We are a small maker of forestry machines and sell to contractors who fell single trees on steep or soft ground, in parks and along tracks. A person with a chainsaw is in danger there, and a harvester is too wide and too heavy. They need a radio-controlled tracked felling robot: a small crawler that carries a felling head on an arm. The operator stands clear and chooses where the tree falls, even if it stands straight. A stop button or loss of radio must bring everything to rest.

The machine travels on a trailer, works in rain, mud, sawdust and frost, and takes knocks from branches. Between felling jobs the carrier works with the customers' own front implements. It is a premium product: reliability and repair in the field come before price.

We have a general metal workshop with machining, welding, sheet work and painting. Our suppliers offer castings, forgings, heat treatment, plastics, rubber, hydraulics and electronics.

| Target or limit | Value |
|---|---|
| Yearly volume | 10 |
| Mass, ready to work | at most 2500 kg |
| Length and height on the trailer | at most 4.5 m and 2.4 m |
| Carrier width on narrow paths | at most 1.3 m |
| Width over the tracks when felling | at least 1.4 m |
| Ground clearance | at least 280 mm |
| Trunk diameter | 220 to 450 mm |
| Reach, front of tracks to trunk centre | at least 1.8 m |
| Slope, driving and felling | 25 % |
| Speed | at least 5 km/h |
| Front implements | ISO 730 category 1, 10 kN at the hooks |
| Work between refuelling | 6 h |
| Electrics | 12 V, IP54 |

**Design reasoning**

**What the brief turns into**

A 450 mm conifer weighs more than a tonne, half of what the machine may weigh. The arm's load case is therefore the head alone, about 395 kg, at full reach on a 25 % slope.

**1. Leave the tree's weight on the stump.**
A single-saw head that holds the tree would carry that tonne 2 m ahead of the tracks and tip the carrier. The head works as a faller does. It grips, cuts a notch, makes the back cut up to a hinge, then tips the tree.
- Each saw takes 38 N·m at 5700 rpm, or 23 kW. Two at once would need 46 kW, so one runs at a time under a 30 kW limiter.
- The felling saw's mount slides in slots, which set the hinge's middle from 23 to 53 mm, about a tenth of the trunk.
- A pushed wedge would load the grippers with its whole thrust. A threaded cone, 70 mm across, pulls itself in. Its 2 mm point enters the 8 mm kerf.

**2. Let the trunk level the head.**
The head hangs in a fork on free pendulums and hanger links. As the grippers close, they square it to the trunk, so no powered axis has to match the tree's lean.

One 40 mm ram drives all four arms through a yoke, two rods and two cranks. At 200 bar it gives 25 kN. The yoke's middle sees 12.6 kN × 230 mm = 2.9 kN·m. Beside its screw hole, 12.4 mm of thickness and 80 mm of depth remain, which gives about 220 MPa in S355. The hole's edge sees about twice that, so the yoke's fatigue life must be worked out before release.

**3. Reach without height.**
Two equal links that cover the same 1.4 m change of reach would put the elbow 2.7 m up when drawn in, over the 2.4 m limit. A telescope stays low.

The inner boom is a 120 × 80 × 6 box. At full stroke about 9.5 kN·m acts at the front pads; over 72 cm³ that is about 130 MPa. Acetal pads on shims take up tube tolerance and wear.

**4. Narrow to travel, wide to fell.**
A fixed wide track breaks the 1.3 m limit. A fixed narrow one leaves a tipping margin of only about 1.3 with the arm slewed 45° at full reach on level ground. With each track 200 mm further out the margin is about 2, so slewing waits until the tracks are out.

Each track rides on two 80 × 80 × 6 slides. With the whole weight on one track, up to 2500 kg with ballast and 0.36 m outside the guides, each slide takes 4.4 kN·m, or 108 MPa.

**5. Carry the arm's moment into the chassis.**
At full reach the base sees about 15 kN·m; the slewing ring is rated at 24. Eight M12 screws hold the base box on two seats, in rows 235 mm apart. The loaded row of four takes 15 / 0.235 = 64 kN, or 16 kN a screw. The seats stand on S355 hood sides, each held to the chassis by ten M12. Four bent struts steady the box's ends.

**6. Power for a day in the wood.**
Six hours at about 15 kW would need some 600 kg of batteries and take the machine past 2500 kg. A 36.4 kW diesel with a 45 l tank does it. Hydraulic rams with load-holding valves move the arm and hold it without brakes. Worst cases, with the rams at 200 bar:

| Axis | Needs | Gives |
|---|---|---|
| Tracks, 25 % climb at 2500 kg | 8.4 kN | 15 kN (2 × 1200 N·m / 0.16 m) |
| Slew, 25 % side slope | 3.6 kN·m | 5.3 kN·m (48 kN × 111 mm) |
| Tilt, full reach | 11 kN·m | 15.6 kN·m (100 kN × 155 mm) |
| Telescope, pad friction and slope | 10 kN | 20 kN |
| Swivel, boom raised, uphill | 0.6 kN·m | 0.65 kN·m (18.8 kN × 35 mm) |
| Front lift, at the top | 11.7 kN | 13 kN (50 kN × 113 mm / 435 mm) |

**7. Hoses that follow a telescope.**
Every line to the head passes under the base, bends up behind it and runs along the boom in two layers. Between two clamps the lines roll in a loop, whose outer layer has a radius of 110 mm. The saws' DN 16 hoses lie in that layer, and may bend to 100. Loops with slack serve slew and tilt.

**Making ten a year**
- Patterns and dies don't pay at this volume. Frames are laser-cut and folded plate, sawn box and bent tube, welded and painted. S355 carries the main loads; covers and tanks are mostly S235.
- Gripper arms and track sprockets are laser-cut from 450 HB wear steel.
- Pins, cranks and axles are turned. Cranks and most pins are 42CrMo4.
- Welded clevises scatter, so several pivots have 0.7 mm of play on each side, and shims fill the larger gaps. Each crank's bores are machined in line after welding.
- Bought: engine, pumps, travel drives, belts, rams, valves, slewing ring, saw motors, bars, chains, cone motor and cone.

**Assembly and service**
1. Weld the chassis; fit the front linkage and the complete tracks.
2. Lower in the power pack; fit cooler, tanks and battery.
3. Drop the top surround over the chassis, shim it and screw it down.
4. Fit the base with its slew unit, then the tilt ram, booms, swivel and fork.
5. Build the head, hang it, fit its valves, lay the hoses, bleed, and test the stop circuit.

The engine hatch draws out to the rear from under the base. The front panels come off to reach the tank cocks and lift rams. The air cleaner opens downward into the front bay.

**Check against the brief**
- Mass: 2195 kg before ballast. With ballast, top link and crossbar it must stay within 2500 kg, to be checked once the ballast is sized.
- Length and height: met, about 3.8 m and 2.1 m as parked.
- Carrier width: met, 1180 mm over the side rails. The head is about 1.3 m wide over its steel, and more with hoses, so the head sets the gap that the whole machine needs.
- Width when felling: met, 1550 mm.
- Ground clearance: met under the belly, 320 mm, and just met under the parked head, about 290 mm; tilting the boom up 8° to drive adds about 0.2 m (1.6 × sin 8°). Close beside the belts it is missed: the track frames' inner ribs come down to 230 mm. Below 280 mm they and the width rams' lugs must be cut back to end above the belts, and their strength worked out again.
- Trunks: met by the geometry of saws and grippers. On the axis drawn for 450 mm, a 220 mm trunk would end only about 35 mm beyond the normal felling cut, and the notch starts at 43 mm. But the grippers close on it about 65 mm further forward, with the front arms turned 28° and the rear arms 44°. That leaves a notch of about 57 mm (35 + 65 − 43), a quarter of the trunk, to be tested.
- Reach: met, about 2.15 m.
- Slope: driving met on pull, and on tipping downhill with the arm parked, where about 345 kg·m remain (480 + 395 × 1.0 − 530). Felling at full reach facing downhill is missed. On the level about 480 kg·m of tipping margin remains by estimate, and a 25 % slope takes about 530. The controller has an inclinometer; there it shortens the stroke to a reach of 1.8 m, and limits the slew. That leaves only about 90 kg·m (480 + 395 × 0.35 − 530), so ballast must go on the rear, within the 305 kg that the mass limit leaves. The model below still lacks the ballast, the cut-back ribs and lugs, the top link's crossbar and pin, and couplings in the saws' hoses; all of them hold up its release.
- Speed: met, 6 km/h (1.67 turns/s × 1.008 m).
- Front implements: lift force met. Category 1 is missed so far: the top link has nothing to pin to. Its pin must sit on a crossbar between the chassis sides, 460 mm above the lower links' pivots like the pin on a category 1 mast, with the front couplers' hoses led aside. On the chassis bosses, at 92 mm, the link would stand so steep that it overloads the lift. A one-tonne implement centred 0.6 m beyond the hooks pulls on the link with 13 kN (10 × 0.6 / 0.46). The crossbar must carry that, and at the top the implement takes about 11.7 of the lift's 13 kN. The link comes in the machine's kit. The head's lines that hang before the carrier are uncoupled at the power coupler and tied up to the boom. Work with so heavy an implement is still missed: it would tip the machine with the arm parked. The controller locks the lift until the head is silent on the CAN line and the operator has confirmed that it is off, which frees about 430 kg·m (395 × 1.1). The saws' hoses need couplings for that, and room for them without tighter bends has to be worked out. Until they have them, the lock keeps lighter implements down too, so all front work is missed. The ballast must cover the slope, yet not tip the carrier backward on a climb with head and implement off, to be worked out.
- Refuelling: about 10 h at 4.5 l/h; to be tested.
- Choice of fall, even for a straight tree: not shown. Whether the cone's 200 N·m can tip a 450 mm trunk against its weight and the wood's friction must be worked out, then tried.
- 12 V: met. IP54 and the stop, by button or on lost radio: to be tested. Both cut the valves' supply, so that pumps centre and track brakes close, and stop the engine.
- Mud, sawdust, frost and branches: guard tubes and a drive shield are drawn; their strength and a cold start are to be tested.
- Price: not costed.

Also open: the swivel has the least force in hand, only 8 % over an estimated need. The head's centre of mass and the kingpin's friction must be worked out, and a 50 mm ram fitted if they ask for more; its 60 mm tube needs the outrigger's 54 mm gap widened. The gripper pivots spring by an estimated 0.6 mm at peak force, still to be tested.

design.py (build123d, millimetres) builds the pieces and their assembly, and ends with product, the parts list, where each made piece names the folder of its shop programs. Its other words: bodies: what moves as one, the first standing still; joins: how the copies of a body hold; joints: a tree, each at 0 in the pose drawn; stops: copies that meet at the end of a range; loops: pins that close a linkage; couples: gears, screws, belts and cables; cables: drawn only; order: each copy with the way it comes from, and how far; show: about six seconds of the product at work; yearly: how many are made in a year; spec: the ratings, loads, sizes and flows of such a product; drives: what moves each axis; tools: tool points with their payload; tolerances: datums, sizes and fits that matter, by piece. Part 1 of 7:

FILE: design.py
"""Tracked felling robot: radio-controlled diesel crawler, slewing telescopic arm and felling head."""

import functools
import itertools
import math

from build123d import *


def polar(r, angle, centre=(0, 0)):
    return centre[0] + r * math.cos(math.radians(angle)), centre[1] + r * math.sin(math.radians(angle))


def ring_of(count, r, start=0, centre=(0, 0)):
    return [polar(r, start + 360 * k / count, centre) for k in range(count)]


def heading(a, b):
    return math.degrees(math.atan2(b[1] - a[1], b[0] - a[0]))


UP, DOWN, FRONT, REAR, LEFT, RIGHT = (0, 0, 1), (0, 0, -1), (1, 0, 0), (-1, 0, 0), (0, 1, 0), (0, -1, 0)

# Stock
T2, T3, T5, T6, T8, T10, T13, T16, T19, T25 = 1.9, 3.04, 4.76, 6.35, 7.94, 9.53, 12.7, 15.88, 19.05, 25.4
BEND_R = {T2: 2, T3: 4, T5: 6, T6: 10, T8: 12, T10: 22}
S235, S355, WEAR, C45, ALLOY = "mild steel S235", "structural steel S355", "wear steel 450 HB", "steel C45", "alloy steel 42CrMo4"
BRONZE, ACETAL, STAINLESS, SHIM = "phosphor bronze", "acetal (POM)", "stainless steel 304", 1.52
GREY, TEAL, DARK, RAW = "#96989f paint", "#2f8791 paint", "#44444c paint", "#777578 paint"
BLACK, BLUE, ZINC, OLIVE, BRIGHT = "#1c1c20 paint", "#4a5a72 paint", "zinc steel", "#858c8b paint", "#9c9b9f paint"

# Fasteners: ISO 4017 screws and ISO 7040 lock nuts
PITCH = {3: 0.5, 4: 0.7, 5: 0.8, 6: 1, 8: 1.25, 10: 1.5, 12: 1.75, 16: 2, 20: 2.5}
TAP_DRILL = {3: 2.5, 4: 3.3, 5: 4.2, 6: 5, 8: 6.8, 10: 8.5, 12: 10.2, 16: 14, 20: 17.5}
HEX = {6: (10, 4), 8: (13, 5.3), 10: (16, 6.4), 12: (18, 7.5), 16: (24, 10), 20: (30, 12.5)}  # across flats, head height
NUT = {8: (6.8, 9.2), 10: (8.4, 11.4), 12: (10.8, 14.4), 16: (14.8, 19.6), 20: (18, 24)}  # hexagon and whole height
CAP = {3: 5.5, 4: 7, 6: 10, 8: 13, 12: 18, 20: 30}  # ISO 4762 head
PIN = {16: (24, 12), 20: (30, 16), 25: (36, 20)}  # pivot bolts: head across flats, thread
THROUGH_TAIL = {16: 23, 20: 28, 25: 39}  # and the length of that thread, where a washer and a nut are all that it holds
PIN_PLAY, GAP, SEAT_PRESS = 0.08, 0.2, 0.02  # on a pin's diameter; between links; on a bearing's outside
WELD_PLAY = 0.7  # on each side of a boss between welded lugs: it takes up their scatter

# Rams: pin diameter -> eye diameter, pin to shoulder
EYE = {16: (32, 22), 20: (40, 26), 25: (50, 32), 40: (64, 44)}

# Wheel bearings: bore, outside, width, the rings' shoulder diameters, half the span between the seats, and the seal's bore and width
ROLLER_BEARING, IDLER_BEARING = (25, 52, 15, 33.6, 44, 57, 35, 7), (35, 80, 21, 49.4, 66, 40, 45, 10)  # 6205, 6307

# Running gear. Offsets across a track count outward from the middle of its belt.
TRACK_Y, WIDEN, BELT_W, CARCASS, LUG = 450, 200, 250, 25, 25
HORN_SPAN, HORN_H, LINK_PROUD, TOOTH_HOLE, TOOTH_H = (15, 37), 23, 8, 44, 15  # two rows of guide horns straddle the sprocket, whose teeth enter the belt between its links
SPROCKET, IDLER, TOP_ROLLER = (-624, 355, 152), (620, 210, 160), (510, 461, 50)  # x, z, radius
ROLLER_R, ROLLER_Z, ROLLER_X = 75, 125, [-570 + 305 * k for k in range(4)]
BELT_WHEELS = [(ROLLER_X[0], ROLLER_Z, ROLLER_R), IDLER, TOP_ROLLER, SPROCKET]
LINKS, TEETH, CORD = 51, 14, 8.4  # the cords lie this far inside the rubber, and run 51 x 72 round the wheels
FRAME_HALF, ROLLER_HALF, IDLER_HALF, TREAD, WAIST = 84, 81, 73, 76, HORN_SPAN[1] + 3
AXLES = [*((x, ROLLER_Z) for x in ROLLER_X), TOP_ROLLER[:2]]
DRIVE_BOLTS, SPROCKET_BOLTS = ring_of(8, 102, 22.5, SPROCKET), ring_of(7, 111, 180 / TEETH)
YOKE_X, YOKE_Z, YOKE_HALF, TENSION_X, TENSION_Z, TENSION = 435, (190, 280), 75, 245, 240, (-35, 25)  # travel to fit the belt, and to take up its wear
DRIVE_COVER_SCREWS = [(-405, 440), (-40, 440), (-405, 280), (-85, 280), (-316, 381)]
WEB_COVER_SCREWS = [(25, 420), (205, 435), (12, 335), (205, 335), (400, 370)]
IDLER_COVER_SCREWS = [(460, 288), (535, 300), (700, 255), (700, 165), (622, 108), (470, 108)]
COVER_OFF, TRACK_PLUG = 15, (38, 248)
RIB_X, RIB_W, RIB_Z, FLOOR_X = (-690, 130), 60, (SPROCKET[1] - 115, SPROCKET[1] + 115), (-440, -150)  # ribs over and under the travel motor, and the floor of the frame's box
SLIDE, GUIDE, SLIDE_Z, SLIDE_L = (80, 80, 6), (90, 90, 4), 375, 560
SLIDE_X, WIDTH_RAM_X, WIDTH_PINS = {-1: (-330, 190), 1: (-230, 290)}, {-1: -90, 1: 50}, (-20, 318)
ANCHOR_LOW, ANCHOR_HIGH = 22, 74  # the width rams' cross beams: under the barrel, and at the pin

# Chassis
SIDE_Y, CLEARANCE, SIDE_TOP, REAR_X, BULKHEAD_X = 275, 320, 1125, -1085, 345
SIDE_OUT, FLOOR_Z = SIDE_Y + T8, CLEARANCE + T5
POD_Y, DECK_Z, POD_TOP, POD_REAR, SEAM_X = 550, 623, 1060, -635, (56, 76)
BUMPER_D, BUMPER_Z, STUB = 48, 620, (22, 4)
BUMPER = [(925, -338), (600, -560), (-700, -560), (REAR_X, -320)]
PANEL_FOLD, PANEL_LEAN, PANEL_TURN = 525, 11, 31  # the front panel's fold: x at the deck, lean, angle
ACCESS_SCREWS = [(x, z) for x in (-595, 20) for z in (668, 795)]
DOOR_SCREWS = [(x, 1046) for x, _ in ACCESS_SCREWS[::2]]  # under the tray rail
POD_HOLES = [(48, 60), (48, 260)]
SHELF_Z, SHELF_POST = 705, (-760, -455)
FRONT_FOOT, REAR_FOOT, FOOT_BOLT_Z = (690, -498.5), (-990, -455), (690, 755)
BEARER_X, BEARER_Z, MOUNT_Y, MOUNT_H = (-740, -260), 424, 215, 45
CRANK_Z, ENGINE_FRONT, RADIATOR_X, FAN_Z = 680, -190, -1040, 900
TANK_X, TANK_L, TANK_W, TANK_H, TANK_Y, BATTERY_X = -85, 500, 240, 425, 412, -500  # 45 l
TANK_SCREWS = [(x, y) for x in (-TANK_L / 2 - 20, TANK_L / 2 + 20) for y in (-48, 85)]
FILLER_X, FILLER_D, SOCKET_Z, COCK_THREAD, TAIL_PIPE = -170, 70, (40, 340), (16, 1.5), (180, 608)
SUCTION, RETURN_Z, FLANGE_SCREWS = (60, 70), 290, [(x, y) for x in (-38.9, 38.9) for y in (-21.45, 21.45)]  # on the oil tank: SAE 2 in flanges, ISO 6162-1
SHIELD_X, SHIELD_Y, SHIELD_HALF, SHIELD_SCREWS = -215, 222, 108, [(y, z) for y in (-170, 170) for z in (-130, 130)]  # about the silencer's foot
RADIATOR_PAD = 5
RADIATOR_Y = SIDE_Y - RADIATOR_PAD
RADIATOR_SCREWS = [(x, z) for x in (RADIATOR_X + 45,) for z in (740, 1000)]
GRILLE_SCREWS = [(y, z) for y in (-245, 245) for z in (700, 1060)]
CLEANER, CLEANER_D, CLEANER_L, CLEANER_SCREWS = (-95, 700), 146, 300, [(y, z) for y in (-90, 90) for z in (80, 185)]  # the air cleaner stands before the bulkhead
COOLANT_TANK, COOLANT_SCREWS = (-735, 1065), [(-50, -18), (50, -18)]  # under the hatch, in front of the radiator
ISOLATOR, ISOLATOR_SCREWS, EARTH_STUD = (-490, 975), [(0, -32), (0, 32)], (POD_REAR, 655)

# Three-point linkage, ISO 730 category 1: 44 mm balls at 718 centres
LIFT_PIVOT, LIFT_PIN, LIFT_ANCHOR, LIFT_RANGE = (620, 520), (560, 700), (252, 700), (-25, 15)
LINK_Y, HOOK, CROSS_TUBE = SIDE_OUT + T5 + GAP, (1105, 530), (1035, 485)
LINK_SHIMS, LIFT_BOSS = 3 * SHIM, 35  # a pack of shims inside and outside each link, moved over to suit the weldments; the boss inside the chassis
HOOK_Y, LATCH_RISE, LATCH_TRAVEL = 359 - T19 / 2, 31, 18
LIFT_RAM_Y, LIFT_WEB_X, SILENCER_Z = SIDE_OUT + 41, (205, 305), 935
JAMB_Z = BUMPER_Z + math.sqrt(BUMPER_D ** 2 / 4 - (BUMPER[1][1] + POD_Y - T3) ** 2)  # the door's jambs stand on the tube
PANEL_SCREWS, CLEAT = [(x, z) for x in (SEAM_X[1] + 14, 400) for z in (JAMB_Z + 14, POD_TOP - 14)], (40, 28)  # the front panels come off, to the tank cocks and the lift rams

# Top surround
SURROUND_Y = SIDE_OUT + T2  # it drops over the chassis with room, and shims fill the gap
TRAY_TOP, HOOD_Z, RAIL_D, RAIL_Z, BASE_Z = 1195, 1240, 48, 1090, 1355
TRAY_FOLD, TRAY_TURN, TRAY_Y = 436, 35, POD_Y - 8
TRAY_WALL = [(POD_REAR, -SURROUND_Y - T5), (POD_REAR, -TRAY_Y), (TRAY_FOLD, -TRAY_Y), polar(308, TRAY_TURN, (TRAY_FOLD, -TRAY_Y))]
RAIL_FOLD = (TRAY_FOLD + 34, -TRAY_Y - RAIL_D / 2)
TRAY_RAIL = [(POD_REAR - 24, RAIL_FOLD[1]), RAIL_FOLD, polar(300, TRAY_TURN, RAIL_FOLD)]
HOOD_RAIL = [(-990, 1120), (-900, 1295), (-480, 1305), (575, 1222)]
SURROUND_SCREWS = [(x, 1095) for x in (*range(-600, -300, 60), *range(-180, 0, 60), 260, 480)]  # they carry the arm: a close row under its base, with a gap at the tank's filler; set with thread lock
SURROUND_SLOT = 6.5  # half its width
HATCH_X, HATCH_Y = (-895, -305), 258  # over the engine
HATCH_SCREWS = [(x, y) for x in (HATCH_X[0] + 12, -640, HATCH_X[1] - 12) for y in (12 - HATCH_Y, HATCH_Y - 12)]
SEAT_X, SEAT_Y, BASE_SEAT_W = (-485, -250), 285, 90
SEAT_SCREWS = [(x, y) for x in SEAT_X for y in (-25, 25)]  # on both sides of the hood side, so that the seat doesn't prise them
HORN_Y, HORN_TOP = (248, 352), [(585, 1222), (716, 1188), (703, 1045)]
VALVE_SCREWS = [(x, y) for x in (-110, 190) for y in (-60, 100)]
CONTROLLER_SCREWS = [(x, y) for x in (290, 540) for y in (90, 210)]
COVER_SCREWS = [(x, y) for x in (280, 550) for y in (8, 258)]
COUPLER_X, COUPLER_Y, COUPLER_Z = 672, (-190, -130, -70, -10), (1090, 1145)
COUPLER_SCREWS = [(y, z) for y in (-226, 30) for z in (1070, 1168)]
EXTINGUISHER, HOLDER_X = (-130, -415, 1200), (-15, 415)
AIR_INLET, INLET_SCREWS = (310, -200), [(-56, 0), (56, 0)]  # inside the funnel
FUNNEL, FUNNEL_Y = [(215, HOOD_Z), (238, 1380), (384, 1358), (408, HOOD_Z)], (-262, -140)
GAUGE_AT, GAUGE_D = (95, -238), 63
STOP_BUTTON, STOP_SCREWS = (-850, -430), [(0, -46), (0, 46)]

# Ports and sockets of the carrier's units, each in its unit's own frame
PORTS = {
    "Travel motor": {"lines": ((0, 0, -136), DOWN, 50)},
    "Diesel engine": {"fuel": ((-420, 154, 880), LEFT, 16), "fuel return": ((-380, 154, 880), LEFT, 16), "loom": ((-340, 154, 800), LEFT, 26), "starter": ((-514, -190, 660), REAR, 16), "earth": ((-690, -154, 700), RIGHT, 16),
                      "top hose": ((-690, -135, 990), REAR, 34), "bottom hose": ((-660, 154, 700), LEFT, 34), "exhaust": ((-316, 135, 985), FRONT, 52),
                      "intake": ((-316, -135, 990), FRONT, 52), "fill": ((-720, 154, 820), LEFT, 20)},
    "Pump stack": {"right": ((112, -70, -20), RIGHT, 50), "left": ((232, 70, -20), LEFT, 50), "power": ((484, 0, 0), FRONT, 40), "suction": ((352, -70, -30), RIGHT, 62), "gear": ((440, -59, 0), RIGHT, 30), "controls": ((232, -64, 110), RIGHT, 18), "signal": ((232, 64, 110), LEFT, 26), "drain": ((112, -64, 110), RIGHT, 22)},
    "Radiator": {name: ((RADIATOR_X + 174, y, z), FRONT, 34) for name, y, z in (("top hose", -190, 1075), ("bottom hose", 235, 700), ("oil in", -245, 1030), ("oil out", -235, 720), ("vent", 200, 1105))},
    "Fan motor": {"plug": ((0, 68, 28), LEFT, 16)},
    "Silencer": {"inlet": ((-197, 135, 0), REAR, 52), "outlet": ((-100, 150, -97), DOWN, 52)},
    "Battery": {"plus": ((90, 45, 190), UP, 18), "minus": ((-90, 45, 190), UP, 18)},
    "Post fuses": {"starter": ((-36, 0, 40), UP, 16), "box": ((-66, 0, 40), UP, 16)},
    "Isolator": {"battery": ((12, -36, 34), RIGHT, 16), "earth": ((-12, -36, 34), RIGHT, 16)},
    "Earth stud": {"isolator": ((4, -3, 11), (0.8, -0.6, 0), 10), "box": ((5, 0, 11), FRONT, 10), "engine": ((-5, 0, 11), REAR, 10)},
    "Air inlet": {"duct": ((0, 0, -40), DOWN, 57)},
    "Air cleaner": {"in": ((CLEANER_D / 2 + 12, -CLEANER_D / 2 - 14, CLEANER_L - 45), RIGHT, 57), "out": ((CLEANER_D / 2 + 12, 0, CLEANER_L + 16), UP, 52)},
    "Coolant tank": {"vent": ((-86, -60, 105), REAR, 12), "fill": ((0, -60, -16), DOWN, 20)},
    "Power box": {name: ((30 * k - 90, 40, 144), UP, 24) for k, name in enumerate(("left stop", "right stop", "fan", "battery", "engine", "controller", "antenna"))},
    "Stop button": {"gland": ((44, 0, 32), FRONT, 14)},
    "Tank cock": {"tail": ((0, 0, 52), UP, 12)},
    "Suction valve": {"tail": ((56, 0, 52), FRONT, 62)},
    "Return filter": {"in": ((64, 0, 95), FRONT, 40), "drain": ((64, 0, 160), FRONT, 24)},
    "Level gauge": {"low": ((48, 152, -12), DOWN, 12), "high": ((48, 168, -12), DOWN, 12)},
    "Pressure gauge": {"line": ((-28, 0, 58), REAR, 12)},
    "Antenna": {"lead": ((-24, 0, 12), REAR, 8)},
    "Mobile controller": {name: ((296, 95 + 22 * k, 28), REAR, 20) for k, name in enumerate(("valves", "arm", "head", "couplers", "pumps", "supply"))},
    "Deck valve bank": {"inlet": ((-104, -5, 24), REAR, 26), "return": ((-104, 40, 24), REAR, 26), "coils": ((154, 20, 22), FRONT, 24),
                        **{name: ((30 * k - 25, 20, 84), UP, 28) for k, name in enumerate(("tilt", "telescope", "swivel", "lift", "width", "tension"))}},
    "Multicoupler": {**{name: ((y, 1118, -74), DOWN, 26) for name, y in (("inlet", -160), ("return", -100), ("coils", -40))},
                     **{f"{row} {k + 1}": ((y, z, 75), UP, 26) for row, z in zip(("lower", "upper"), COUPLER_Z) for k, y in enumerate(COUPLER_Y)}},
    "Power coupler": {"feed": ((48, 160, -12), DOWN, 34), "lower": ((48, 140, 74), UP, 38), "in": ((2, 311, 58), REAR, 36), "out": ((48, 311, 94), UP, 36)},
}

# Arm base: a box across the deck, propped on four struts
BASE_X, BASE_Y, BASE_TOP = (-600, -170), 550, 1473
BASE_FLOOR, LID_SCREWS = BASE_Z + T13, [(x, y) for x in (BASE_X[0] + T6 + 12, BASE_X[1] - T6 - 12) for y in (100, 440)]
SLEW_X, SLEW_RANGE, SLEW_LEVER, SLEW_ANCHOR = -385, (-45.5, 45.5), 170, (-530, 505)
RING_H, OUTER_BOLTS, INNER_BOLTS = 34, ring_of(8, 133, 22.5), ring_of(8, 80, 22.5)
LEVER_Z, TABLE_Z = BASE_FLOOR + RING_H, 1478
STRUT_D, STRUT_Z, STRUT_LUG, STRUT_KNEE, STRUT_FOOT = 60, 1400, 52, (-172, 1228), (-16, FOOT_BOLT_Z[0])
MANIFOLD_SCREWS = [(y, 1415) for y in (-148, -72)]

# Slew bracket and boom. Along the boom, u runs forward from the tilt pin and w upward.
TILT_PIN, BOOM_PITCH, TILT_RANGE, TILT_ANCHOR, HORN_PIN = (185, 1655), 8, (-12, 8), (-445, 1574), (111, -179)
CHEEK_Y, HORN_IN, BOSS_HALF, BOSS_BORE, BOOM_PIN_D, RAM_PIN_D, KEEPER_L = 105, 83.5, 93, 48, 40, 40, 105
RAM_BOSS, HORN_NOSE = (60, 18), 42  # the tilt ram's cross tubes reach from boss to boss, so that its pins work in shear
BOOM = Pos(TILT_PIN[0], 0, TILT_PIN[1]) * Rot(0, BOOM_PITCH, 0)
OUTER_BOX, INNER_BOX, BOOM_W = (110, 150, 5), (80, 120, 6), 115  # width, height, wall; centre line
OUTER_U, INNER_U, COLLAR_U, DUCT_U, TRAY_U = (-1690, 465), (-1075, 960), 405, (-1700, -220), (-1665, 395)
DUCT_W, DUCT_HOLE = 82, (-1600, 38)
REACH, TELESCOPE_PINS, TELESCOPE_W = (-400, 1000), (-1520, 900), 135
PAD_SPAN, PAD_HALF, PAD_T, PAD_PEG_Y, FRONT_PAD_U, REAR_PAD_U = (-75, 25), 42, 8, (-20, 20), 435, -995  # a pad's span counts from its pegs
TIP_SCREWS, TIP_HOLE = [(1114, 103), (1078, 11), (1134, 42), (1186, 73)], (1012, 60, 62)
GUIDE_TOP, GUIDE_SCREWS, GUIDE_STUD = 338, [(608, 312), (771, 278)], (369, 315)
NECK = [(815, GUIDE_TOP - T3), (925, 270), (995, 122)]

# The lines to the head lie in two layers, and roll between a clamp in the tray and one in the guide. They leave both toward the left
CLAMP, CLAMP_WALL, LAYER, LOOP_R, LOOP_U = (100, 52, 30), 3, 20, 110, -215  # the clamp's width, height and length; from layer to layer; the outer layer's loop
TRAY_CLAMP_U, GUIDE_CLAMP_U, NECK_CLAMP = LOOP_U + REACH[1] / 2 - CLAMP[2], 185, (820, 322)
GUIDE_SLOT, GUIDE_GATE, LEFT_EDGE = 175, (270, 480), 296  # the guide's top is open behind the slot's end, and its left wall at the gate; that wall passes 50 over the lower lines
LEFT_GUIDE_SCREWS = [(u, LEFT_EDGE + 20) for u, _ in GUIDE_SCREWS]
HOSE_HOOK, HOOKS_AT = [(0, 0, 0), (0, -42, 0), (0, -42, 44), (0, -18, 44)], [(-215, 1572), (-40, 1572)]
NECK_LINES_Y = INNER_BOX[0] / 2 + T10 + T3 + CLAMP[0] / 2
TRAY_FLOOR, GUIDE_CEILING, LIFTING_EYE_U = BOOM_W + OUTER_BOX[1] / 2 + T3, GUIDE_TOP + 4 - T3, -990

# Head swivel. Its own frame has z along the kingpin, which leans back.
SWIVEL = BOOM * Pos(1286, 0, 46) * Rot(0, -23, 0)
SWIVEL_POSE, SWIVEL_RANGE, SWIVEL_LEVER = 13, (-62, 62), polar(100, 5)
SWIVEL_ANCHOR, OUTRIGGER_WEB_X, OUTRIGGER_GAP, OUTRIGGER_CAP_Y = (52, 374), -24, 54, 135
HOUSING_D, HOUSING_BORE, HOUSING_Z, HOUSING_NECK, HOUSING_NIPPLE, KINGPIN_D = 100, 70, (-16, 76), (84, 70), 46, 60
KINGPIN_SCREWS, KINGPIN_DOWELS = ring_of(4, 19, 45), ring_of(4, 21)
FLANGE_Z, KING_TOP = HOUSING_Z[0] - 4 - GAP - 14, HOUSING_Z[1] + 4 + GAP
ROLL_PIN, ROLL_PITCH, ROLL_POSE, ROLL_STOP = (0, 0, -82), 22, 3.3, 26  # the head hangs plumb at every swivel and tilt
KNUCKLE = SWIVEL * Rot(0, 0, SWIVEL_POSE) * Pos(*ROLL_PIN) * Rot(0, ROLL_PITCH, 0)

# Fork. Its frame has x along the roll pin.
FORK = KNUCKLE * Rot(ROLL_POSE, 0, 0)
FORK_BEAM, FORK_ARM, FORK_HALF, FORK_Z, FORK_PIN, FORK_END = (80, 80, 6), (40, 70, 4), 425, -72, 307, 352
FORK_Y = -55  # the fork hangs off centre, so that the head's centre of mass lies under the roll pin
ROCKER_Y, PEG_DROP, PEG_D, PEG_L, HANG_RANGE = 345, 68, 20, 45, (-14, 14)
PEG_FIT, PEG_ANGLE = PEG_D + 0.04, -74  # it stands midway between the hangers
PEG_AT = polar(PEG_DROP, PEG_ANGLE)

PORTS["Arm manifold"] = {"in": ((-135, 1446, 30), LEFT, 26), "return": ((-46, 1375, 30), FRONT, 26), "gripper": ((-135, 1372, 74), UP, 28), "coil": ((-200, 1412, 54), UP, 14)}

# Felling head. Its frame has x toward the tree, and the trunk's axis at TRUNK.
TRUNK = (250, 0)
HANGER_L, HANGER_FEET, HANGER_LEAN, ROCKER_SPAN, ROCKER_RISE, SWING_RANGE = 328, ((-104, 170), (76, 170)), 6.2, 50, 50, (0, 16)  # hanging free, the head runs forward onto its stop; the trunk pushes it back
WEB_TABS, WEB_TURN = [(78, 122), (215, 260)], 6
WEB_SPAN, WEB_OFF, HANGER_HALF = (65, HANGER_L - 55), 24, T16 / 2 + 0.6  # the play takes up the plates' thickness tolerance
RAIL_Y, RAIL_HOLES = ROCKER_Y + T16 / 2, [(-100 + 27 * k, 120) for k in range(12)]
RAIL_SCREWS = [RAIL_HOLES[k] for k in (1, 3, 4, 6)]
BOX_X, BOX_Z, BOX_Y, TOWER_Y, TOWER_Z = (-215, -105), (-90, 35), 470, 385, (-152.8, -62.7)
BOX_END_X, BOX_END_Z, BOX_CROP, BOX_END_SCREW, BOX_TABS = -183, -55, 368, (-139, -9), [(-68, -38), (-14, 16)]  # right of the crop the box is narrow, and open below
FEED_VALVE, FEED_SCREWS, WALL_FOOT = (-52, -22), [(-20, 32), (6, 32)], -175
WALL_X, SAW_Z, SAW_BOX_Z, GUARD_Z, GUARD_D, GUARD_WALL = BOX_X[1] + T8, -281, (-310, -250), -520, 42, 6
GUARD_BOW = [(-200, -304), (-350, -120), (-350, 0)]
GUARD, FAR_GUARD = [(430, -374), (245, -482), *GUARD_BOW], [(485, -418), (360, -372), (45, -430), *GUARD_BOW]
GUARD_POSTS = {s: [polar(d, heading(*path[1:3]), path[1]) for d in spots] for s, path, spots in ((-1, GUARD, (58, 230)), (1, FAR_GUARD, (112, 260)))}
TOWER_SLOPE, TOWER_FLANGE, TOWER_ROOT = [(10, TOWER_Z[1] + T13), (-40, BOX_Z[1])], 24, 190  # a gusset runs in along the front wall to the root

# Grippers, drawn for the left side. One ram works a yoke, two rods, two cranks and four links.
GRIP_PIVOT, CRANK_AXIS, FRONT_POST = (155, 281), (108, 339), (236, 270)
CRANK_PIN, DRIVE_PIN, YOKE_PIN = polar(24, 22, CRANK_AXIS), polar(40, 142, CRANK_AXIS), (-175, 230)
LINK_L = math.dist(CRANK_PIN, FRONT_POST)
REAR_POST = polar(LINK_L, -105, CRANK_PIN)
GRIP_RANGE, ARM_Z = (-12, 48), [TOWER_Z[0] + T13 + 0.3 + k * (T25 + GAP) for k in range(3)]
TOWER_TOP = TOWER_Z[1] + T13
STAY_Z, ROD_Z, ROD_PIN = TOWER_TOP + GAP, TOWER_TOP + 2, 20
ROD_PIN_FIT = ROD_PIN + 0.04
CRANK_Z0, CRANK_BOSS, CRANK_D, CRANK_JOINT = ROD_Z + T16 + GAP, 30 - T13, 56, -86  # the shaft is in two lengths, and runs in both tower plates
CRANK_BORE, CRANK_FIT, CRANK_BOSS_D, CRANK_COLLAR = CRANK_D + 0.02, CRANK_D - 0.05, 68, (62, 1.5)
CRANK_NECK, CRANK_SPIGOT, CRANK_TAP, TAIL_RECESS = (40, 2), (32, 8), (20, 30), (33, 22)  # diameter, and root radius or length
THROW_AT, DRIVE_AT = ((x - CRANK_AXIS[0], y - CRANK_AXIS[1]) for x, y in (CRANK_PIN, DRIVE_PIN))  # about the crank's axis
CRANK_WEB = [(*THROW_AT, 21), (*DRIVE_AT, 21), (0, 0, 24)]
LINK_PIN, LINK_PIN_TAP, POST_D, YOKE_DEPTH, YOKE_TAPER = 25, (12, 18), (42, 38), (80, 36), (30, 110)
YOKE_HORN, YOKE_PAD, PAD_SCREW_Z = (150, 112), (20, 30, 76), 26  # the guide horns' outer edge and half their length; the bronze pads that they run between
PAD_SCREWS = [(s * (YOKE_HORN[0] + GAP + YOKE_PAD[1] / 2), z) for s in (-1, 1) for z in (-PAD_SCREW_Z, PAD_SCREW_Z)]
RACE, LINK_BUSH, ROD_BUSH = (LINK_PIN, 30, 17), (30, 34, 15), (ROD_PIN, 23, 15)  # bore, outside, width: the links turn in dry bushes on hardened rings and pins
RACE_Z = [CRANK_Z0 + T19 + k * RACE[2] for k in range(2)]  # the front link's, and over it the rear link's
FRONT_FACE, REAR_FACE = [(290, 252), (378, 243), (487, 209), (513, 190)], [(84, 186, 60), (46, 150, 100), (13, 90, 200), (-38, -15, 4)]
FACE_H, GRIP_STUDS = 56, (92, 17)  # a stud on each of the last two facets
GRIP_RAM_Z, GRIP_SCREWS = CRANK_Z0 + T25 / 2, [(y, z) for y in (-32, 32) for z in (-PAD_SCREW_Z, PAD_SCREW_Z)]

# Saw units, alike but for the length of the bar: z runs from the bar's plane toward the motor. Chain of 10.26 mm pitch.
BAR, CHAIN_W, BAR_T, BAR_SCREWS = [(0, 0, 36), (250, 0, 60), (646, 0, 32), (250, 0, 60)], 8, 6, [(95, 0), (145, 0)]
FELLING_BAR = [BAR[0], (200, 0, 56), (514, 0, 32), (200, 0, 56)]  # its cut ends 43 short of the notch in the middle, and leaves the hinge
BAR_TRAVEL, BAR_PEG, OIL_HOLE, SEAT_END, SEAT_HALF = (-8, 10), (120, 18), (75, -20), 178, 30
DRAW_X, DRAW_SCREWS, RIM_R, RIM_SIZE, RIM_ARC, RIM_TAIL = (190, 210), [(200, -19), (200, 19)], 52, (5, 22), 150, 12  # chain tensioner and guard rim
ARM_OFF, ARM_T, SLEEVE_D, SLEEVE_SCREWS, SAW_LEVER = BAR_T / 2 + T16, 18.6, 80, ring_of(4, 29, 45), 90
MOUNT_OFF, MOTOR_SCREWS = ARM_OFF + ARM_T + SHIM + GAP, [(-53.2, 0), (53.2, 0)]
FELLING_AXIS, FELLING_RANGE, FELLING_ANCHOR = (-230, 0), (-42, 42), (-80, 280)
SIDE_SCREWS, FRONT_SCREWS, BRACKET_WEBS = [(-5, 112), (55, 112)], [(142, -30), (142, 30)], (72, 92)  # about the felling saw's axis
HINGE_SET = (-10, 20)  # the saw slides in its brackets' slots, to leave a hinge of 53 to 23: a tenth of the trunk
NOTCH_AT, NOTCH_POSE, NOTCH_RANGE, NOTCH_LEVER, NOTCH_ANCHOR = (430, 425, -40), 5, (-22, 62), 70, (-280, 80)
ANCHOR_WEB, ANCHOR_HALF = 24, 22  # a feed ram's clevis: from the pin to its web, and half its width
FOLD_AXIS, FOLD_X = (552, -184), (60, 305)  # folded, the notch saw cuts 30 below the felling saw
FOLD_SCREWS, FOOT_SCREWS = ring_of(4, 35, 45), [(x, y) for x in (95, 270) for y in (-64, 64)]
NOTCH_TILT_X, NOTCH_TILT, HINGE_Z = 380, (-8, 35), (-204, -147)
TILT_LUG, TILT_POST, TILT_RAM_Z = polar(152, 104, (NOTCH_TILT_X, NOTCH_AT[1])), (40, 572), -60
TILT_ARM, TILT_ARM_AT = (50, 50, 4), (624, TILT_RAM_Z)  # reaches back from the fold plate to the tilt ram's base
CATCHER_SCREWS = [(19, -68), (46, -68)]

# Cone feed: a four-bar that runs nearly straight in the kerf, then turns the cone aside
CONE_A, CONE_B, CONE_C, CONE_D, CONE_ANCHOR = (-64, -487), (-319, -572), (-312, -636), (-133, -481), (330, -602)  # the tip ends 57 beyond the trunk's axis
CONE_EYE, GUIDE_POST_D, GUIDE_LINK_T, LINK_BOSS = polar(96, -29, CONE_A), 36, 25, 34
POST_TAP, POST_MOUTH = (16, 34), (17, 12)  # the guide post's mouth clears the plain part of its bolt
CONE_FEED, CONE_X, CONE_FLANGE, CONE_DIA, CONE_L, CONE_LEAD, CONE_BASE = 122, -400, -500, 70, 200, 14, -405
MAIN_LINK_Z, CARRIER_Z = SAW_BOX_Z[0] - T25 - 1, (-346.2, -217.6)
CONE_SCREWS = ring_of(4, 55, 45)

# Notch saw housing, and what the mast carries
HOUSING_EDGE, HOUSING_Y, BASE_TUBE = [(125, 174.4), (125, 250), (140, 620), (205, 672), (280, 672), (305, 640), (305, 174.4)], RAIL_Y + T10, 36
CANISTER, CANISTER_SCREWS, CANISTER_H, OIL_PUMP_Z = (-55, 553), [(-100, 525), (-10, 525)], 160, 38
UNION_Z, UNION_D, UNIONS = 520, 28, [(56, 440), (98, 440)]
CASE_AT, CASE_SCREWS, MAST_TOP = (5, 622), [(126, -92), (-60, -92), (-124, -92), (-164, -60)], 544
TOP_BOX, TOP_BOX_SCREWS = (-28, 36), [(-72, 0), (72, 0)]  # on the case's upper wall
BANK_SCREWS, BLOCK_SCREWS = [(x, y) for x in (-182, -125) for y in (-200, 275)], [(-182, -300), (-130, -300)]
HUB_AT, HUB_SCREWS = (370, -28), [(-82, 0), (82, 0)]  # the CAN hub, on the back of the cross box

MANIFOLD_AT, MANIFOLD_LEAN, BANK_X, BANK_H, SECTION_PITCH, HOSE_END_H = (-258, -282, 155), 32, -160, 95, 40, 62
PORT_FACE, PORT_SCREWS = BANK_H + 14, (-40, 160)


def on_manifold(x, y, z, centre=MANIFOLD_AT):
    """From the frame of the head's manifold, which leans forward, to the head's."""
    forward, up = polar(math.hypot(x, z), heading((0, 0), (x, z)) - MANIFOLD_LEAN, centre[::2])
    return forward, centre[1] + y, up


HEAD_SECTIONS = ("cone spin", "cone feed", "grip", "felling chain", "felling feed", "notch fold", "notch tilt", "notch feed", "notch chain")
PORTS.update({
    "Head valve bank": {"inlet": ((-160, -145, 71), UP, 44), "power": ((-219, -145, 36), REAR, 56), "drain": ((-219, -60, 20), REAR, 28), "signal": ((-160, -184, 30), RIGHT, 28),
                        "rams": ((-180, 254, 30), LEFT, 22), "saws": ((-145, 254, 30), LEFT, 22), **{name: ((BANK_X, SECTION_PITCH * k - 100, BANK_H + HOSE_END_H), UP, 28) for k, name in enumerate(HEAD_SECTIONS)}},
    "Head manifold": {name: (on_manifold(x, y, z), on_manifold(*way, (0, 0, 0)), d) for name, x, y, z, way, d in (
        ("in", -20, 0, -62, DOWN, 24), ("supply", -74, 0, 0, REAR, 32), ("low", 16, 12, -62, DOWN, 19), ("out", 0, 61, 0, LEFT, 32), ("side", 74, -12, 0, FRONT, 22), ("sensor", -18, 8, 62, UP, 19))},
    "Cone feed valve": {"in": ((-10, -54, 16), RIGHT, 19), "out": ((16, -54, 16), RIGHT, 19)},
    "Gripper ram barrel": {"top": ((-60, 0, 39), UP, 26)},
    "Saw motor": {"front": ((36, 36, 115), (0.707, 0.707, 0), 40), "back": ((-36, -36, 115), (-0.707, -0.707, 0), 40)},
    "Oil nipple": {"tail": ((0, 0, 16), UP, 5)},
    "Bulkhead union": {"low": ((0, 0, -75), DOWN, 26), "high": ((0, 0, 60), UP, 26)},
    "Cone motor": {"lines": ((56, 0, -100), FRONT, 36)},
    "Fold actuator": {"end": ((FOLD_X[0] - 14, 0, 20), REAR, 26)},
    "Chain oil canister": {"plug": ((-70, 0, OIL_PUMP_Z + 38), UP, 14), "oil": ((0, 0, -36), DOWN, 16)},
    "Inclinometer": {"plug": ((-30, 58, 46), LEFT, 14)},
    "Sensor hub": {name: ((22 * (k // 2) - 66, 24 * (k % 2) - 12, 44), UP, 15) for k, name in enumerate((*HEAD_SECTIONS, "inclinometer", "pressure", "trunk", "board", "terminator"))},
})

# Valve driver board in its case on the mast
BOARD, BOARD_T, BOARD_Z = (170, 100), 1.6, 10
BOARD_SCREWS = [(x, s * y) for x, y in ((-78, 30), (-20, 16), (48, 16), (78, 30)) for s in (-1, 1)]
OUTPUT_X, OUTPUT_PITCH, OUTPUT_Y, LOWER_OUTPUTS = -52, 12.7, 43.5, 9  # output terminals: the first one's first pin, and how many lie along the lower edge
CASE, CASE_WALL = (300, 156, 72), 3
CASE_GLANDS = [((CASE_WALL - CASE[0] / 2, 0, 17), REAR), ((CASE[0] / 2 - CASE_WALL, 3, 17), FRONT), ((-15, -75, 17), RIGHT), ((25, -75, 56), RIGHT)]  # on the inner wall
CASE_LID_SCREWS = [(x, y) for x in (-142, 142) for y in (-70, 70)]

PORTS["Valve driver board"] = {"supply": ((-83, 0, 7), REAR, 10), "sensors": ((83, 3, 7), FRONT, 10), "oil": ((107, 0, 7), FRONT, 10), "rams": ((-15, -75, 7), RIGHT, 10), "saws": ((25, -60, 46), RIGHT, 10)}


PIECES = {}


def listed(title, entry):
    def register(make):
        make = functools.cache(make)
        make.title, PIECES[title] = title, entry
        return make
    return register


def made(title, material, finish, **more):
    return listed(title, {"folder": title.lower().replace(" ", "_").replace("-", "_"), "material": material, "finish": finish, **more})


def bought(title, name, finish=None, kg=None, material="steel", **more):
    return listed(title, {"bought": name, **({"finish": finish, "material": material, "grams": round(kg * 1000)} if kg else {}), **more})


def sized(points, d):
    return [(x, y, d) for x, y in points]


def both(points):
    """An outline from its right half, mirrored about x = 0."""
    return [*points, *((-p[0], *p[1:]) for p in reversed(points))]


def rounded_path(points, radii, closed):
    """Lines through the points, with an arc of its radius at each corner."""
    edges, corners = [], []
    for i, (p, r) in enumerate(zip(points, radii)):
        a, b = points[i - 1] - p, points[(i + 1) % len(points)] - p
        half = math.radians(a.get_angle(b)) / 2
        if not r or half > 1.5707 or not closed and i in (0, len(points) - 1):
            corners.append((p, None, p))
        else:
            a, b = a.normalized(), b.normalized()
            corners.append((p + a * (r / math.tan(half)), p + (a + b).normalized() * (r / math.sin(half) - r), p + b * (r / math.tan(half))))
    for i, (start, middle, end) in enumerate(corners):
        if middle is not None:
            edges.append(Edge.make_three_point_arc(start, middle, end))
        if (closed or i < len(corners) - 1) and ((after := corners[(i + 1) % len(corners)][0]) - end).length > 1e-6:
            edges.append(Edge.make_line(end, after))
    return edges


def upward(face):
    return face if face.normal_at().Z > 0 else -face


def outline(points, r=0):
    """A polygon with corner radius r; a point's third number is a radius of its own."""
    return upward(Face(Wire(rounded_path([Vector(p[0], p[1]) for p in points], [p[2] if len(p) > 2 else r for p in points], True))))


def oblong(x0, y0, x1, y1, r=0):
    return outline([(x0, y0), (x1, y0), (x1, y1), (x0, y1)], r)


def disc(d, x=0, y=0):
    return Face(Wire.make_circle(d / 2, Plane((x, y, 0))))


def tangents(circles):
    """For circles (x, y, r) listed anticlockwise: the outward angle of the tangent that leaves each one."""
    return [heading(a, b) - math.degrees(math.acos((a[2] - b[2]) / math.dist(a[:2], b[:2]))) for a, b in zip(circles, [*circles[1:], circles[0]])]


def lobes(*circles):
    """The outline of a link or lever: a band drawn tight round circles (x, y, r), listed anticlockwise."""
    leaves, edges = tangents(circles), []
    for i, c in enumerate(circles):
        start, after = leaves[i - 1], circles[(i + 1) % len(circles)]
        turn = (leaves[i] - start) % 360
        edges += [Edge.make_three_point_arc(*(polar(c[2], start + turn * s, c) for s in (0, 0.5, 1))), Edge.make_line(polar(c[2], leaves[i], c), polar(after[2], leaves[i], after))]
    return upward(Face(Wire(edges)))


def pierced(shape, *holes):
    """A sketch of the shape less its holes: (x, y, diameter), or windows given as faces."""
    with BuildSketch(mode=Mode.PRIVATE) as sketch:
        add(shape)
        if holes:
            add([disc(h[2], h[0], h[1]) if isinstance(h, tuple) else h for h in holes], mode=Mode.SUBTRACT)
    return sketch.sketch


def folded(points, t):
    """The section of a folded sheet: one skin runs through the points, and the metal lies to its left."""
    skin = [Vector(*p) for p in points]
    lefts = [Vector(0, 0, 1).cross(b - a).normalized() for a, b in zip(skin, skin[1:])]
    pairs = list(zip([lefts[0], *lefts], [*lefts, lefts[-1]]))
    other = [p + (a + b) * (t / (1 + a.dot(b))) for p, (a, b) in zip(skin, pairs)]
    outside = [a.cross(b).Z > 0 for a, b in pairs]
    edges = rounded_path(skin, [BEND_R[t] + t * o for o in outside], False) + rounded_path(other, [BEND_R[t] + t * (not o) for o in outside], False)
    return upward(Face(Wire([*edges, Edge.make_line(skin[0], other[0]), Edge.make_line(skin[-1], other[-1])])))


def box_section(w, h, wall):
    return pierced(oblong(-w / 2, -h / 2, w / 2, h / 2, 2 * wall), oblong(wall - w / 2, wall - h / 2, w / 2 - wall, h / 2 - wall, wall))


def tube_sweep(path, d, wall, radius):
    """Section and centre line of a bent tube."""
    points = [Vector(*p) for p in path]
    start = Plane(points[0], z_dir=points[1] - points[0])
    return start * pierced(disc(d), *[(0, 0, d - 2 * wall)] * bool(wall)).face(), Wire(rounded_path(points, [radius] * len(points), False))


def turned(*points):
    """Half the section of a round piece, from corners (diameter, z), ready to revolve about Z."""
    return Plane.XZ * outline([(d / 2, z) for d, z in points])


def tapping(d, depth, z, way):
    """Corners of a blind tapped hole that enters the face at z and runs along way, from its mouth to the drill's point."""
    core, end = TAP_DRILL[d], depth + 3 * PITCH[d]
    return [(d, z), (d, z + way * depth), (core, z + way * depth), (core, z + way * end), (0, z + way * (end + 0.3 * core))]


def block(x0, y0, z0, x1, y1, z1, r=0):
    return Solid.extrude(Pos(0, 0, z0) * oblong(x0, y0, x1, y1, r), (0, 0, z1 - z0))


def rod(a, b, d):
    return Solid.make_cylinder(d / 2, math.dist(a, b), Plane(a, z_dir=Vector(*b) - Vector(*a)))


def threads(*holes):
    """Tapped holes (mouth, bottom, diameter) of a bought unit."""
    return [{"male": False, "d": d, "pitch": PITCH[d], "from": list(a), "to": list(b)} for a, b, d in holes]


def fittings(title):
    """A unit's hose tails and sockets. A port is its face's middle, the way that it faces, and its diameter."""
    return [rod(tuple(Vector(*at) - Vector(*way) * 18), at, d) for at, way, d in PORTS[title].values()]


def unions(title):
    """A unit's hose tails, each with the hexagon of its nut."""
    return [solid for at, way, d in PORTS[title].values() for solid in (rod(tuple(Vector(*at) - Vector(*way) * 36), at, d - 4), Solid.extrude(Plane(at, z_dir=way).offset(-22) * hexagon(d), Vector(*way).normalized() * 12))]


def hexagon(across):
    return outline(ring_of(6, across / math.sqrt(3)))


def hex_crown(across, z0, z1):
    """What the 30 degree chamfer takes off a hexagon's corners at z0, toward z1."""
    return turned((across, z0), (across * 1.2, z0), (across * 1.2, z0 + math.copysign(across * 0.1 * math.tan(math.pi / 6), z1 - z0)))


@functools.cache
def screw(d, length):
    @bought(f"Screw M{d}x{length}", f"ISO4017 M{d}x{length}")
    def make_screw():
        across, high = HEX[d]
        with BuildPart() as piece:
            extrude(hexagon(across), high)
            revolve(hex_crown(across, high, 0), Axis.Z, mode=Mode.SUBTRACT)
            revolve(turned((0, 0), (d, 0), (d, 0.6 - length), (d - 1.2, -length), (0, -length)), Axis.Z)
        return piece.part
    return make_screw


@functools.cache
def nut(d):
    @bought(f"Lock nut M{d}", f"ISO7040 M{d}")
    def make_nut():
        across, (body, high) = HEX[d][0], NUT[d]
        with BuildPart() as piece:
            extrude(pierced(hexagon(across), (0, 0, d)), body)
            revolve(hex_crown(across, body, 0), Axis.Z, mode=Mode.SUBTRACT)
            revolve(turned((d, body), (across * 0.94, body), (across * 0.8, high), (d, high)), Axis.Z)
        return piece.part
    return make_nut


@functools.cache
def cap_screw(d, length):
    @bought(f"Cap screw M{d}x{length}", f"ISO4762 M{d}x{length}")
    def make_cap_screw():
        with BuildPart() as piece:
            revolve(turned((0, d), (CAP[d] - 0.2 * d, d), (CAP[d], 0.9 * d), (CAP[d], 0), (d, 0), (d, 0.4 - length), (d - 0.8, -length), (0, -length)), Axis.Z)
            extrude(Pos(0, 0, d) * hexagon(0.8 * d), -0.55 * d, mode=Mode.SUBTRACT)
        return piece.part
    return make_cap_screw


@functools.cache
def dowel(d, length):
    @bought(f"Dowel {d}x{length}", f"ISO2338 {d}x{length}")
    def make_dowel():
        with BuildPart() as piece:
            revolve(turned((0, 0), (d - 1.6, 0), (d, 1), (d, length - 1), (d - 1.6, length), (0, length)), Axis.Z)
        return piece.part
    return make_dowel


@bought("Washer M12", "ISO7089 M12")
def make_washer():
    with BuildPart() as piece:
        extrude(pierced(disc(24), (0, 0, 13)), 2.5)
    return piece.part


GREASE_NIPPLE_D = 6  # thread, major diameter
GREASE_NIPPLE_DEEP = 5.5  # length of the thread
GREASE_NIPPLE_AF = 7  # hexagon, across flats
GREASE_NIPPLE_BODY = 3  # height of the hexagon
GREASE_NIPPLE_ANGLE = 0  # the head's lean from the thread's axis
GREASE_NIPPLE_Z = 3  # height at which the head's axis leaves the thread's
GREASE_NIPPLE_OUT = 0  # along the head's axis to its foot
GREASE_NIPPLE_HEAD = 6.5  # diameter of the head's bead, which the coupler grips

@bought("Grease nipple", "grease nipple M6, DIN 71412 A, straight", ZINC, 0.003, ZINC, grams=3.1, threads=[{"male": True, "d": 6, "pitch": 1, "from": [0, 0, -5.5], "to": [0, 0, 0]}])
def make_grease_nipple_nipple():
    lean = math.radians(GREASE_NIPPLE_ANGLE)
    along = (math.sin(lean), 0, math.cos(lean))
    with BuildPart() as nipple:
        Cylinder(GREASE_NIPPLE_D / 2, GREASE_NIPPLE_DEEP, align=(Align.CENTER, Align.CENTER, Align.MAX))
        chamfer(nipple.edges().group_by(Axis.Z)[0], 0.6)
        with BuildSketch():
            RegularPolygon(GREASE_NIPPLE_AF / 2, 6, major_radius=False, rotation=30)  # a flat faces +x
        extrude(amount=GREASE_NIPPLE_BODY)
        with BuildSketch(Plane(origin=(0, 0, GREASE_NIPPLE_Z), x_dir=(along[2], 0, -along[0]), z_dir=(0, -1, 0))):  # half the head
            f = GREASE_NIPPLE_OUT
            Polygon((0, 0), (3, 0), (3, f), (2.45, f + 1.4), (2.45, f + 2.8), (GREASE_NIPPLE_HEAD / 2, f + 3.8), (GREASE_NIPPLE_HEAD / 2, f + 4.9), (1.6, f + 7.5), (0, f + 7.5), align=None)
        revolve(axis=Axis((0, 0, GREASE_NIPPLE_Z), along))
        with Locations(Plane(origin=(0, 0, GREASE_NIPPLE_Z), x_dir=(along[2], 0, -along[0]), z_dir=along).offset(GREASE_NIPPLE_OUT + 7.5)):
            Cylinder(1, 1, mode=Mode.SUBTRACT)
            with Locations((0, 0, -0.9)):
                Sphere(0.9)  # the ball that closes it
        with Locations((0, 0, -GREASE_NIPPLE_DEEP)):
            Cylinder(1.25, GREASE_NIPPLE_DEEP + GREASE_NIPPLE_Z, align=(Align.CENTER, Align.CENTER, Align.MIN), mode=Mode.SUBTRACT)
    return nipple.part


def grease_way(outside, z):
    """A boss's tapped hole for its nipple, on the side of +x."""
    return rod((0, 0, z), (outside / 2 + 1, 0, z), 6)


@functools.cache
def clevis_pin(d, length):
    """A headed pin that keeps its full section through both lugs; an end washer is screwed to its tip. The head stands on z = 0."""
    @made(f"Clevis pin {d}x{length}", ALLOY, ZINC)
    def make_clevis_pin():
        shank = d - PIN_PLAY
        with BuildPart() as piece:
            revolve(turned((0, 6), (d + 10, 6), (d + 12, 5), (d + 12, 0), (shank, 0), (shank, 1 - length), (shank - 2, -length), *tapping(12, 22, -length, 1)), Axis.Z)
        return piece.part
    return make_clevis_pin


def pin_tail(d, lug):
    """From a pivot bolt's shoulder to its tip: through the lug and the nut."""
    return math.ceil(lug + NUT[PIN[d][1]][1] + 2)


@functools.cache
def pivot_bolt(d, grip, tail):
    """A hexagon-headed shoulder bolt. The nut draws the shoulder, on z = 0, against a lug; the links turn on the plain shank."""
    @made(f"Pivot bolt {d}x{grip}x{tail}", ALLOY, ZINC)
    def make_pivot_bolt():
        (across, m), shank, top = PIN[d], d - PIN_PLAY, grip + d / 2 + 2
        with BuildPart() as piece:
            extrude(Pos(0, 0, grip) * hexagon(across), top - grip)
            revolve(hex_crown(across, top, 0), Axis.Z, mode=Mode.SUBTRACT)
            revolve(turned((0, grip), (shank, grip), (shank, 0.3), (shank - 0.6, 0), (m, 0), (m, 1.5 - tail), (m - 3, -tail), (0, -tail)), Axis.Z)
        return piece.part
    return make_pivot_bolt


@functools.cache
def pin_washer(d):
    """A nut draws it against the shoulder of a pivot bolt that goes right through its clevis."""
    @made(f"Pin washer {d}", S355, ZINC)
    def make_pin_washer():
        with BuildPart() as piece:
            extrude(pierced(disc(d + 14), (0, 0, PIN[d][1] + 0.5)), T6)
        return piece.part
    return make_pin_washer


def turned_about(p, centre, angle):
    return polar(math.dist(p, centre), heading(centre, p) + angle, centre)


def ram_span(anchor, centre, pin, angles):
    """Closed length and stroke of a ram that turns a lever anticlockwise through these angles."""
    lengths = [math.dist(anchor, turned_about(pin, centre, a)) for a in angles]
    return math.floor(min(lengths)), math.ceil(max(lengths)) - math.floor(min(lengths))


def along_x(*points):
    """Half a section from corners (diameter, x), ready to revolve about X."""
    return outline([(x, d / 2) for d, x in points])


def unit_kg(*rounds):
    """The mass of steel rounds (diameter, length); a negative length is a bore."""
    return sum(6.17e-6 * d * d * length for d, length in rounds)


def ram(title, bore, shaft, pin, closed, stroke, finish=BLACK, side=(0, 1, 0), base=None, head=None, fed_at_head=False, ends="eye ends", play=GAP):
    """A double-acting cylinder with an eye at each end: pins along Z, rod toward +X. Its valve block, and the pipe from there to the other end, lie toward side. base and head: the room that each eye takes along its pin, with that play on each side."""
    (eye, neck), tube, wide = EYE[pin], bore + 10, (base or bore + 12, head or shaft + 4)
    name = f"hydraulic cylinder {bore}/{shaft} x {stroke}, {ends} for {pin} mm pins, 210 bar, with position sensor and load-holding valve"
    floor, piston, front = neck + 8, pin + 4, min(closed - neck - 4, neck + stroke + 150)
    valve, far = (front - 22, floor + 10) if fed_at_head else (floor + 10, front - 22)
    off = lambda x, out: tuple(Vector(x, 0, 0) + Vector(*side) * (tube / 2 + out))
    PORTS[f"{title} barrel"] = {"top": (off(valve, 24), side, 26), "end": (off(valve + (13 if fed_at_head else -13), 13), FRONT if fed_at_head else REAR, 22)}

    @bought(f"{title} barrel", name, finish, unit_kg((tube, front - neck), (bore, -piston - stroke), (eye, wide[0])))
    def make_barrel():
        with BuildPart() as piece:
            revolve(along_x((0, neck), (tube - 6, neck), (tube, neck + 3), (tube, front - 2), (tube - 4, front), (0, front)), Axis.X)
            add([rod((valve, 0, 0), off(valve, 24.5), 27), rod((far, 0, 0), off(far, 14), 18), rod(off(valve, 7), off(far, 7), 10)])
            extrude(pierced(lobes((0, 0, eye / 2), (neck - 4, 0, 9)), (0, 0, pin + 0.1)), wide[0] / 2 - play, both=True)
            revolve(along_x((0, floor), (bore, floor), (bore, floor + piston + stroke), (shaft + 0.1, floor + piston + stroke), (shaft + 0.1, front), (0, front)), Axis.X, mode=Mode.SUBTRACT)
        return piece.part

    @bought(f"{title} rod", name, "chrome", unit_kg((shaft, closed - neck - floor), (bore, piston), (eye, wide[1])))
    def make_rod():
        with BuildPart() as piece:
            revolve(along_x((0, floor), (bore - 0.1, floor), (bore - 0.1, floor + piston), (shaft, floor + piston), (shaft, closed - neck + 3), (0, closed - neck + 3)), Axis.X)
            extrude(pierced(lobes((closed, 0, eye / 2), (closed - neck + 7, 0, 9)), (closed, 0, pin + 0.1)), wide[1] / 2 - play, both=True)
        return piece.part

    make_barrel.closed, make_barrel.stroke = closed, stroke
    for make, room in zip((make_barrel, make_rod), wide):
        make.pin, make.wide = pin, room
    return make_barrel, make_rod


def block_ram(title, bore, shaft, closed, stroke):
    """A cylinder that is screwed on by its base (M16) and by its rod's end (M12), along X. Its accumulator lets it give way to a blow."""
    name = f"hydraulic cylinder {bore}/{shaft} x {stroke}, tapped base and rod end, 210 bar, with position sensor, lock valve and 0.3 l recoil accumulator"
    tube, floor, piston, front = bore + 10, 34, 24, 85 + stroke
    PORTS[f"{title} barrel"] = {"top": ((floor + 12, 0, tube / 2 + 14), UP, 26)}

    @bought(f"{title} barrel", name, BLACK, unit_kg((tube, front), (bore, -piston - stroke)) + 1.3, threads=threads(((0, 0, 0), (26, 0, 0), 16)))
    def make_barrel():
        with BuildPart() as piece:
            revolve(along_x((16, 0), (tube, 0), (tube, front), (shaft + 0.1, front), (shaft + 0.1, floor + piston + stroke), (bore, floor + piston + stroke), (bore, floor), (0, floor), (0, 26), (16, 26)), Axis.X)
            add([*fittings(f"{title} barrel"), Pos(front - 25, 0, tube / 2) * Solid.revolve(turned((0, -3), (20, -3), (20, 24), (60, 30), (84, 52), (84, 90), (60, 110), (0, 114)), 360, Axis.Z)])
        return piece.part

    @bought(f"{title} rod", name, "chrome", unit_kg((shaft, closed - floor - piston), (bore, piston), (12, -26)), threads=threads(((closed, 0, 0), (closed - 26, 0, 0), 12)))
    def make_rod():
        with BuildPart() as piece:
            revolve(along_x((0, floor), (bore - 0.1, floor), (bore - 0.1, floor + piston), (shaft, floor + piston), (shaft, closed), (12, closed), (12, closed - 26), (0, closed - 26)), Axis.X)
        return piece.part

    return make_barrel, make_rod


def tube_piece(outside, inside, length, edge=0.5):
    return turned((inside + 2 * edge, 0), (outside - 2 * edge, 0), (outside, edge), (outside, length - edge), (outside - 2 * edge, length), (inside + 2 * edge, length), (inside, length - edge), (inside, edge))


def plain_pin(d, length):
    return turned((0, 0), (d - 1, 0), (d, 1.5), (d, length - 0.5), (d - 1, length), (0, length))


def inner_ring(bore, outside, wide, low, high, *_):
    return turned((bore, 0), (low, 0), (low, wide), (bore, wide))


def outer_ring(bore, outside, wide, low, high, *_):
    return turned((low + 0.2, 0.3), (high, 0.3), (high, 0), (outside, 0), (outside, wide), (high, wide), (high, wide - 0.3), (low + 0.2, wide - 0.3))


def seal_section(bearing):
    """A lip seal with a dust lip; its air side stands on z = 0."""
    outside, (d, w) = bearing[1], bearing[6:]
    return turned((d, 0.3), (d + 3, 0), (outside - 1, 0), (outside, 0.7), (outside, w), (outside - 4, w), (outside - 4, 2), (d + 4, 2), (d + 4, w - 0.4), (d, 0.72 * w), (d + 2.4, 1.6), (d, 0.8))


def spacer_section(bearing, half):
    """Clamps the inner ring against the axle's shoulder, and is the seal's track."""
    return tube_piece(bearing[6], bearing[0] + 0.06, half - bearing[5] - bearing[2], 0.8)


@bought("Bearing inner ring", "BEARING 6205")
def make_bearing_inner_ring():
    with BuildPart() as piece:
        revolve(inner_ring(*ROLLER_BEARING), Axis.Z)
    return piece.part


@bought("Bearing outer ring", "BEARING 6205")
def make_bearing_outer_ring():
    with BuildPart() as piece:
        revolve(outer_ring(*ROLLER_BEARING), Axis.Z)
    return piece.part


BEARING_6307 = "deep-groove ball bearing 6307-2RS, 35 x 80 x 21, C0 19 kN"


@bought("Idler bearing inner ring", BEARING_6307, "steel", 0.14)
def make_idler_bearing_inner_ring():
    with BuildPart() as piece:
        revolve(inner_ring(*IDLER_BEARING), Axis.Z)
    return piece.part


@bought("Idler bearing outer ring", BEARING_6307, "steel", 0.32)
def make_idler_bearing_outer_ring():
    with BuildPart() as piece:
        revolve(outer_ring(*IDLER_BEARING), Axis.Z)
    return piece.part


@bought("Roller seal", "rotary shaft seal 35 x 52 x 7, type AS, nbr", "black rubber", 0.018, "rubber")
def make_roller_seal():
    with BuildPart() as piece:
        revolve(seal_section(ROLLER_BEARING), Axis.Z)
    return piece.part


@bought("Idler seal", "rotary shaft seal 45 x 80 x 10, type AS, nbr", "black rubber", 0.06, "rubber")
def make_idler_seal():
    with BuildPart() as piece:
        revolve(seal_section(IDLER_BEARING), Axis.Z)
    return piece.part


@made("Roller spacer", C45, ZINC)
def make_roller_spacer():
    with BuildPart() as piece:
        revolve(spacer_section(ROLLER_BEARING, FRAME_HALF - GAP), Axis.Z)
    return piece.part


@made("Idler spacer", C45, ZINC)
def make_idler_spacer():
    with BuildPart() as piece:
        revolve(spacer_section(IDLER_BEARING, YOKE_HALF), Axis.Z)
    return piece.part


def belt_stations(stagger=0):
    """Where each link lies on the belt's inner face, and which way is outward; a link sits at the back of the sprocket."""
    wheels = [(x, z, r + CORD) for x, z, r in BELT_WHEELS]
    leaves, runs = tangents(wheels), []
    for i, wheel in enumerate(wheels):
        after, turn = wheels[(i + 1) % len(wheels)], (leaves[i] - leaves[i - 1]) % 360
        runs += [(math.radians(turn) * wheel[2], wheel, leaves[i - 1], turn), (math.dist(polar(wheel[2], leaves[i], wheel), polar(after[2], leaves[i], after)), wheel, leaves[i], 0)]
    whole = sum(run[0] for run in runs)
    first = whole - runs[-1][0] - runs[-2][0] + math.radians(180 - runs[-2][2] % 360) * wheels[-1][2]
    for k in range(LINKS):
        s = (first + (k + stagger) * whole / LINKS) % whole
        for length, wheel, start, turn in runs:
            if s <= length:
                angle = start + turn * s / length
                yield polar(0 if turn else s, angle + 90, polar(wheel[2] - CORD, angle, wheel)), angle
                break
            s -= length


@bought("Rubber track", f"rubber track belt 250 x 72 x {LINKS}, steel cords and forged links", "#26262b rubber", 62, "rubber")
def make_rubber_track():
    """Drawn in side view: staggered tread bars outside; inside, each link's bar between its two guide horns; a hole from link to link."""
    near, far = HORN_SPAN
    bar = Plane.YZ.offset(CARCASS - 4) * Solid.extrude_taper(outline([(-17, 125), (-17, 70), (1, near + 2), (32, near + 2), (17, 75), (17, 125)]), (0, 0, LUG + 4), 13)
    link = Solid.extrude(Pos(0, 0, -far) * outline([(4, -13), (4, 13), (-HORN_H, 6), (-HORN_H, -6)]), (0, 0, 2 * far)) - block(-HORN_H - 1, -15, -near, -LINK_PROUD, 15, near)
    hole = block(-10, -TOOTH_HOLE / 2, 0.5 - near, CARCASS + 1, TOOTH_HOLE / 2, near - 0.5)
    with BuildPart() as piece:
        extrude(pierced(lobes(*((x, z, r + CARCASS) for x, z, r in BELT_WHEELS)), lobes(*BELT_WHEELS)), BELT_W / 2 + 0.5, both=True)
        add([Location((*at, 0), (0, 0, angle)) * hole for at, angle in belt_stations(0.5)], mode=Mode.SUBTRACT)
        add([Location((*at, 0), (0, 0, angle)) * shape for stagger, shape in ((0, bar), (0.5, bar.mirror(Plane.XY))) for at, angle in belt_stations(stagger)])
        add([Location((*at, 0), (0, 0, angle)) * link for at, angle in belt_stations()])
        split(bisect_by=Plane.ZX)  # the ground flattens the bars that roll onto it
    return piece.part


def track_plate_holes():
    return [*(oblong(x - 6.75, 80, x + 6.75, ROLLER_Z + 6.75, 6.7) for x in ROLLER_X), (*TOP_ROLLER[:2], 13.5), oblong(IDLER[0] + TENSION[0] - 22, IDLER[1] - 22, IDLER[0] + TENSION[1] + 22, IDLER[1] + 22, 20)]


TRACK_NOSE = [(690, 75), (728, 120), (728, 300), (640, 372), (562, 472), (538, 484), (484, 484), (466, 472)]


@made("Outer track plate", S355, OLIVE)
def make_outer_track_plate():
    with BuildPart() as piece:
        extrude(pierced(outline([(-600, 68), *TRACK_NOSE, (-480, 472), (-480, 232), (-600, 200), (-628, 130)], 12), *track_plate_holes(), *sized(DRIVE_COVER_SCREWS + IDLER_COVER_SCREWS, 8), *sized([*WEB_COVER_SCREWS, TRACK_PLUG], 16), (398, 425, 32), (425, 335, 32), (522, 352, 32)), T8)
    return piece.part
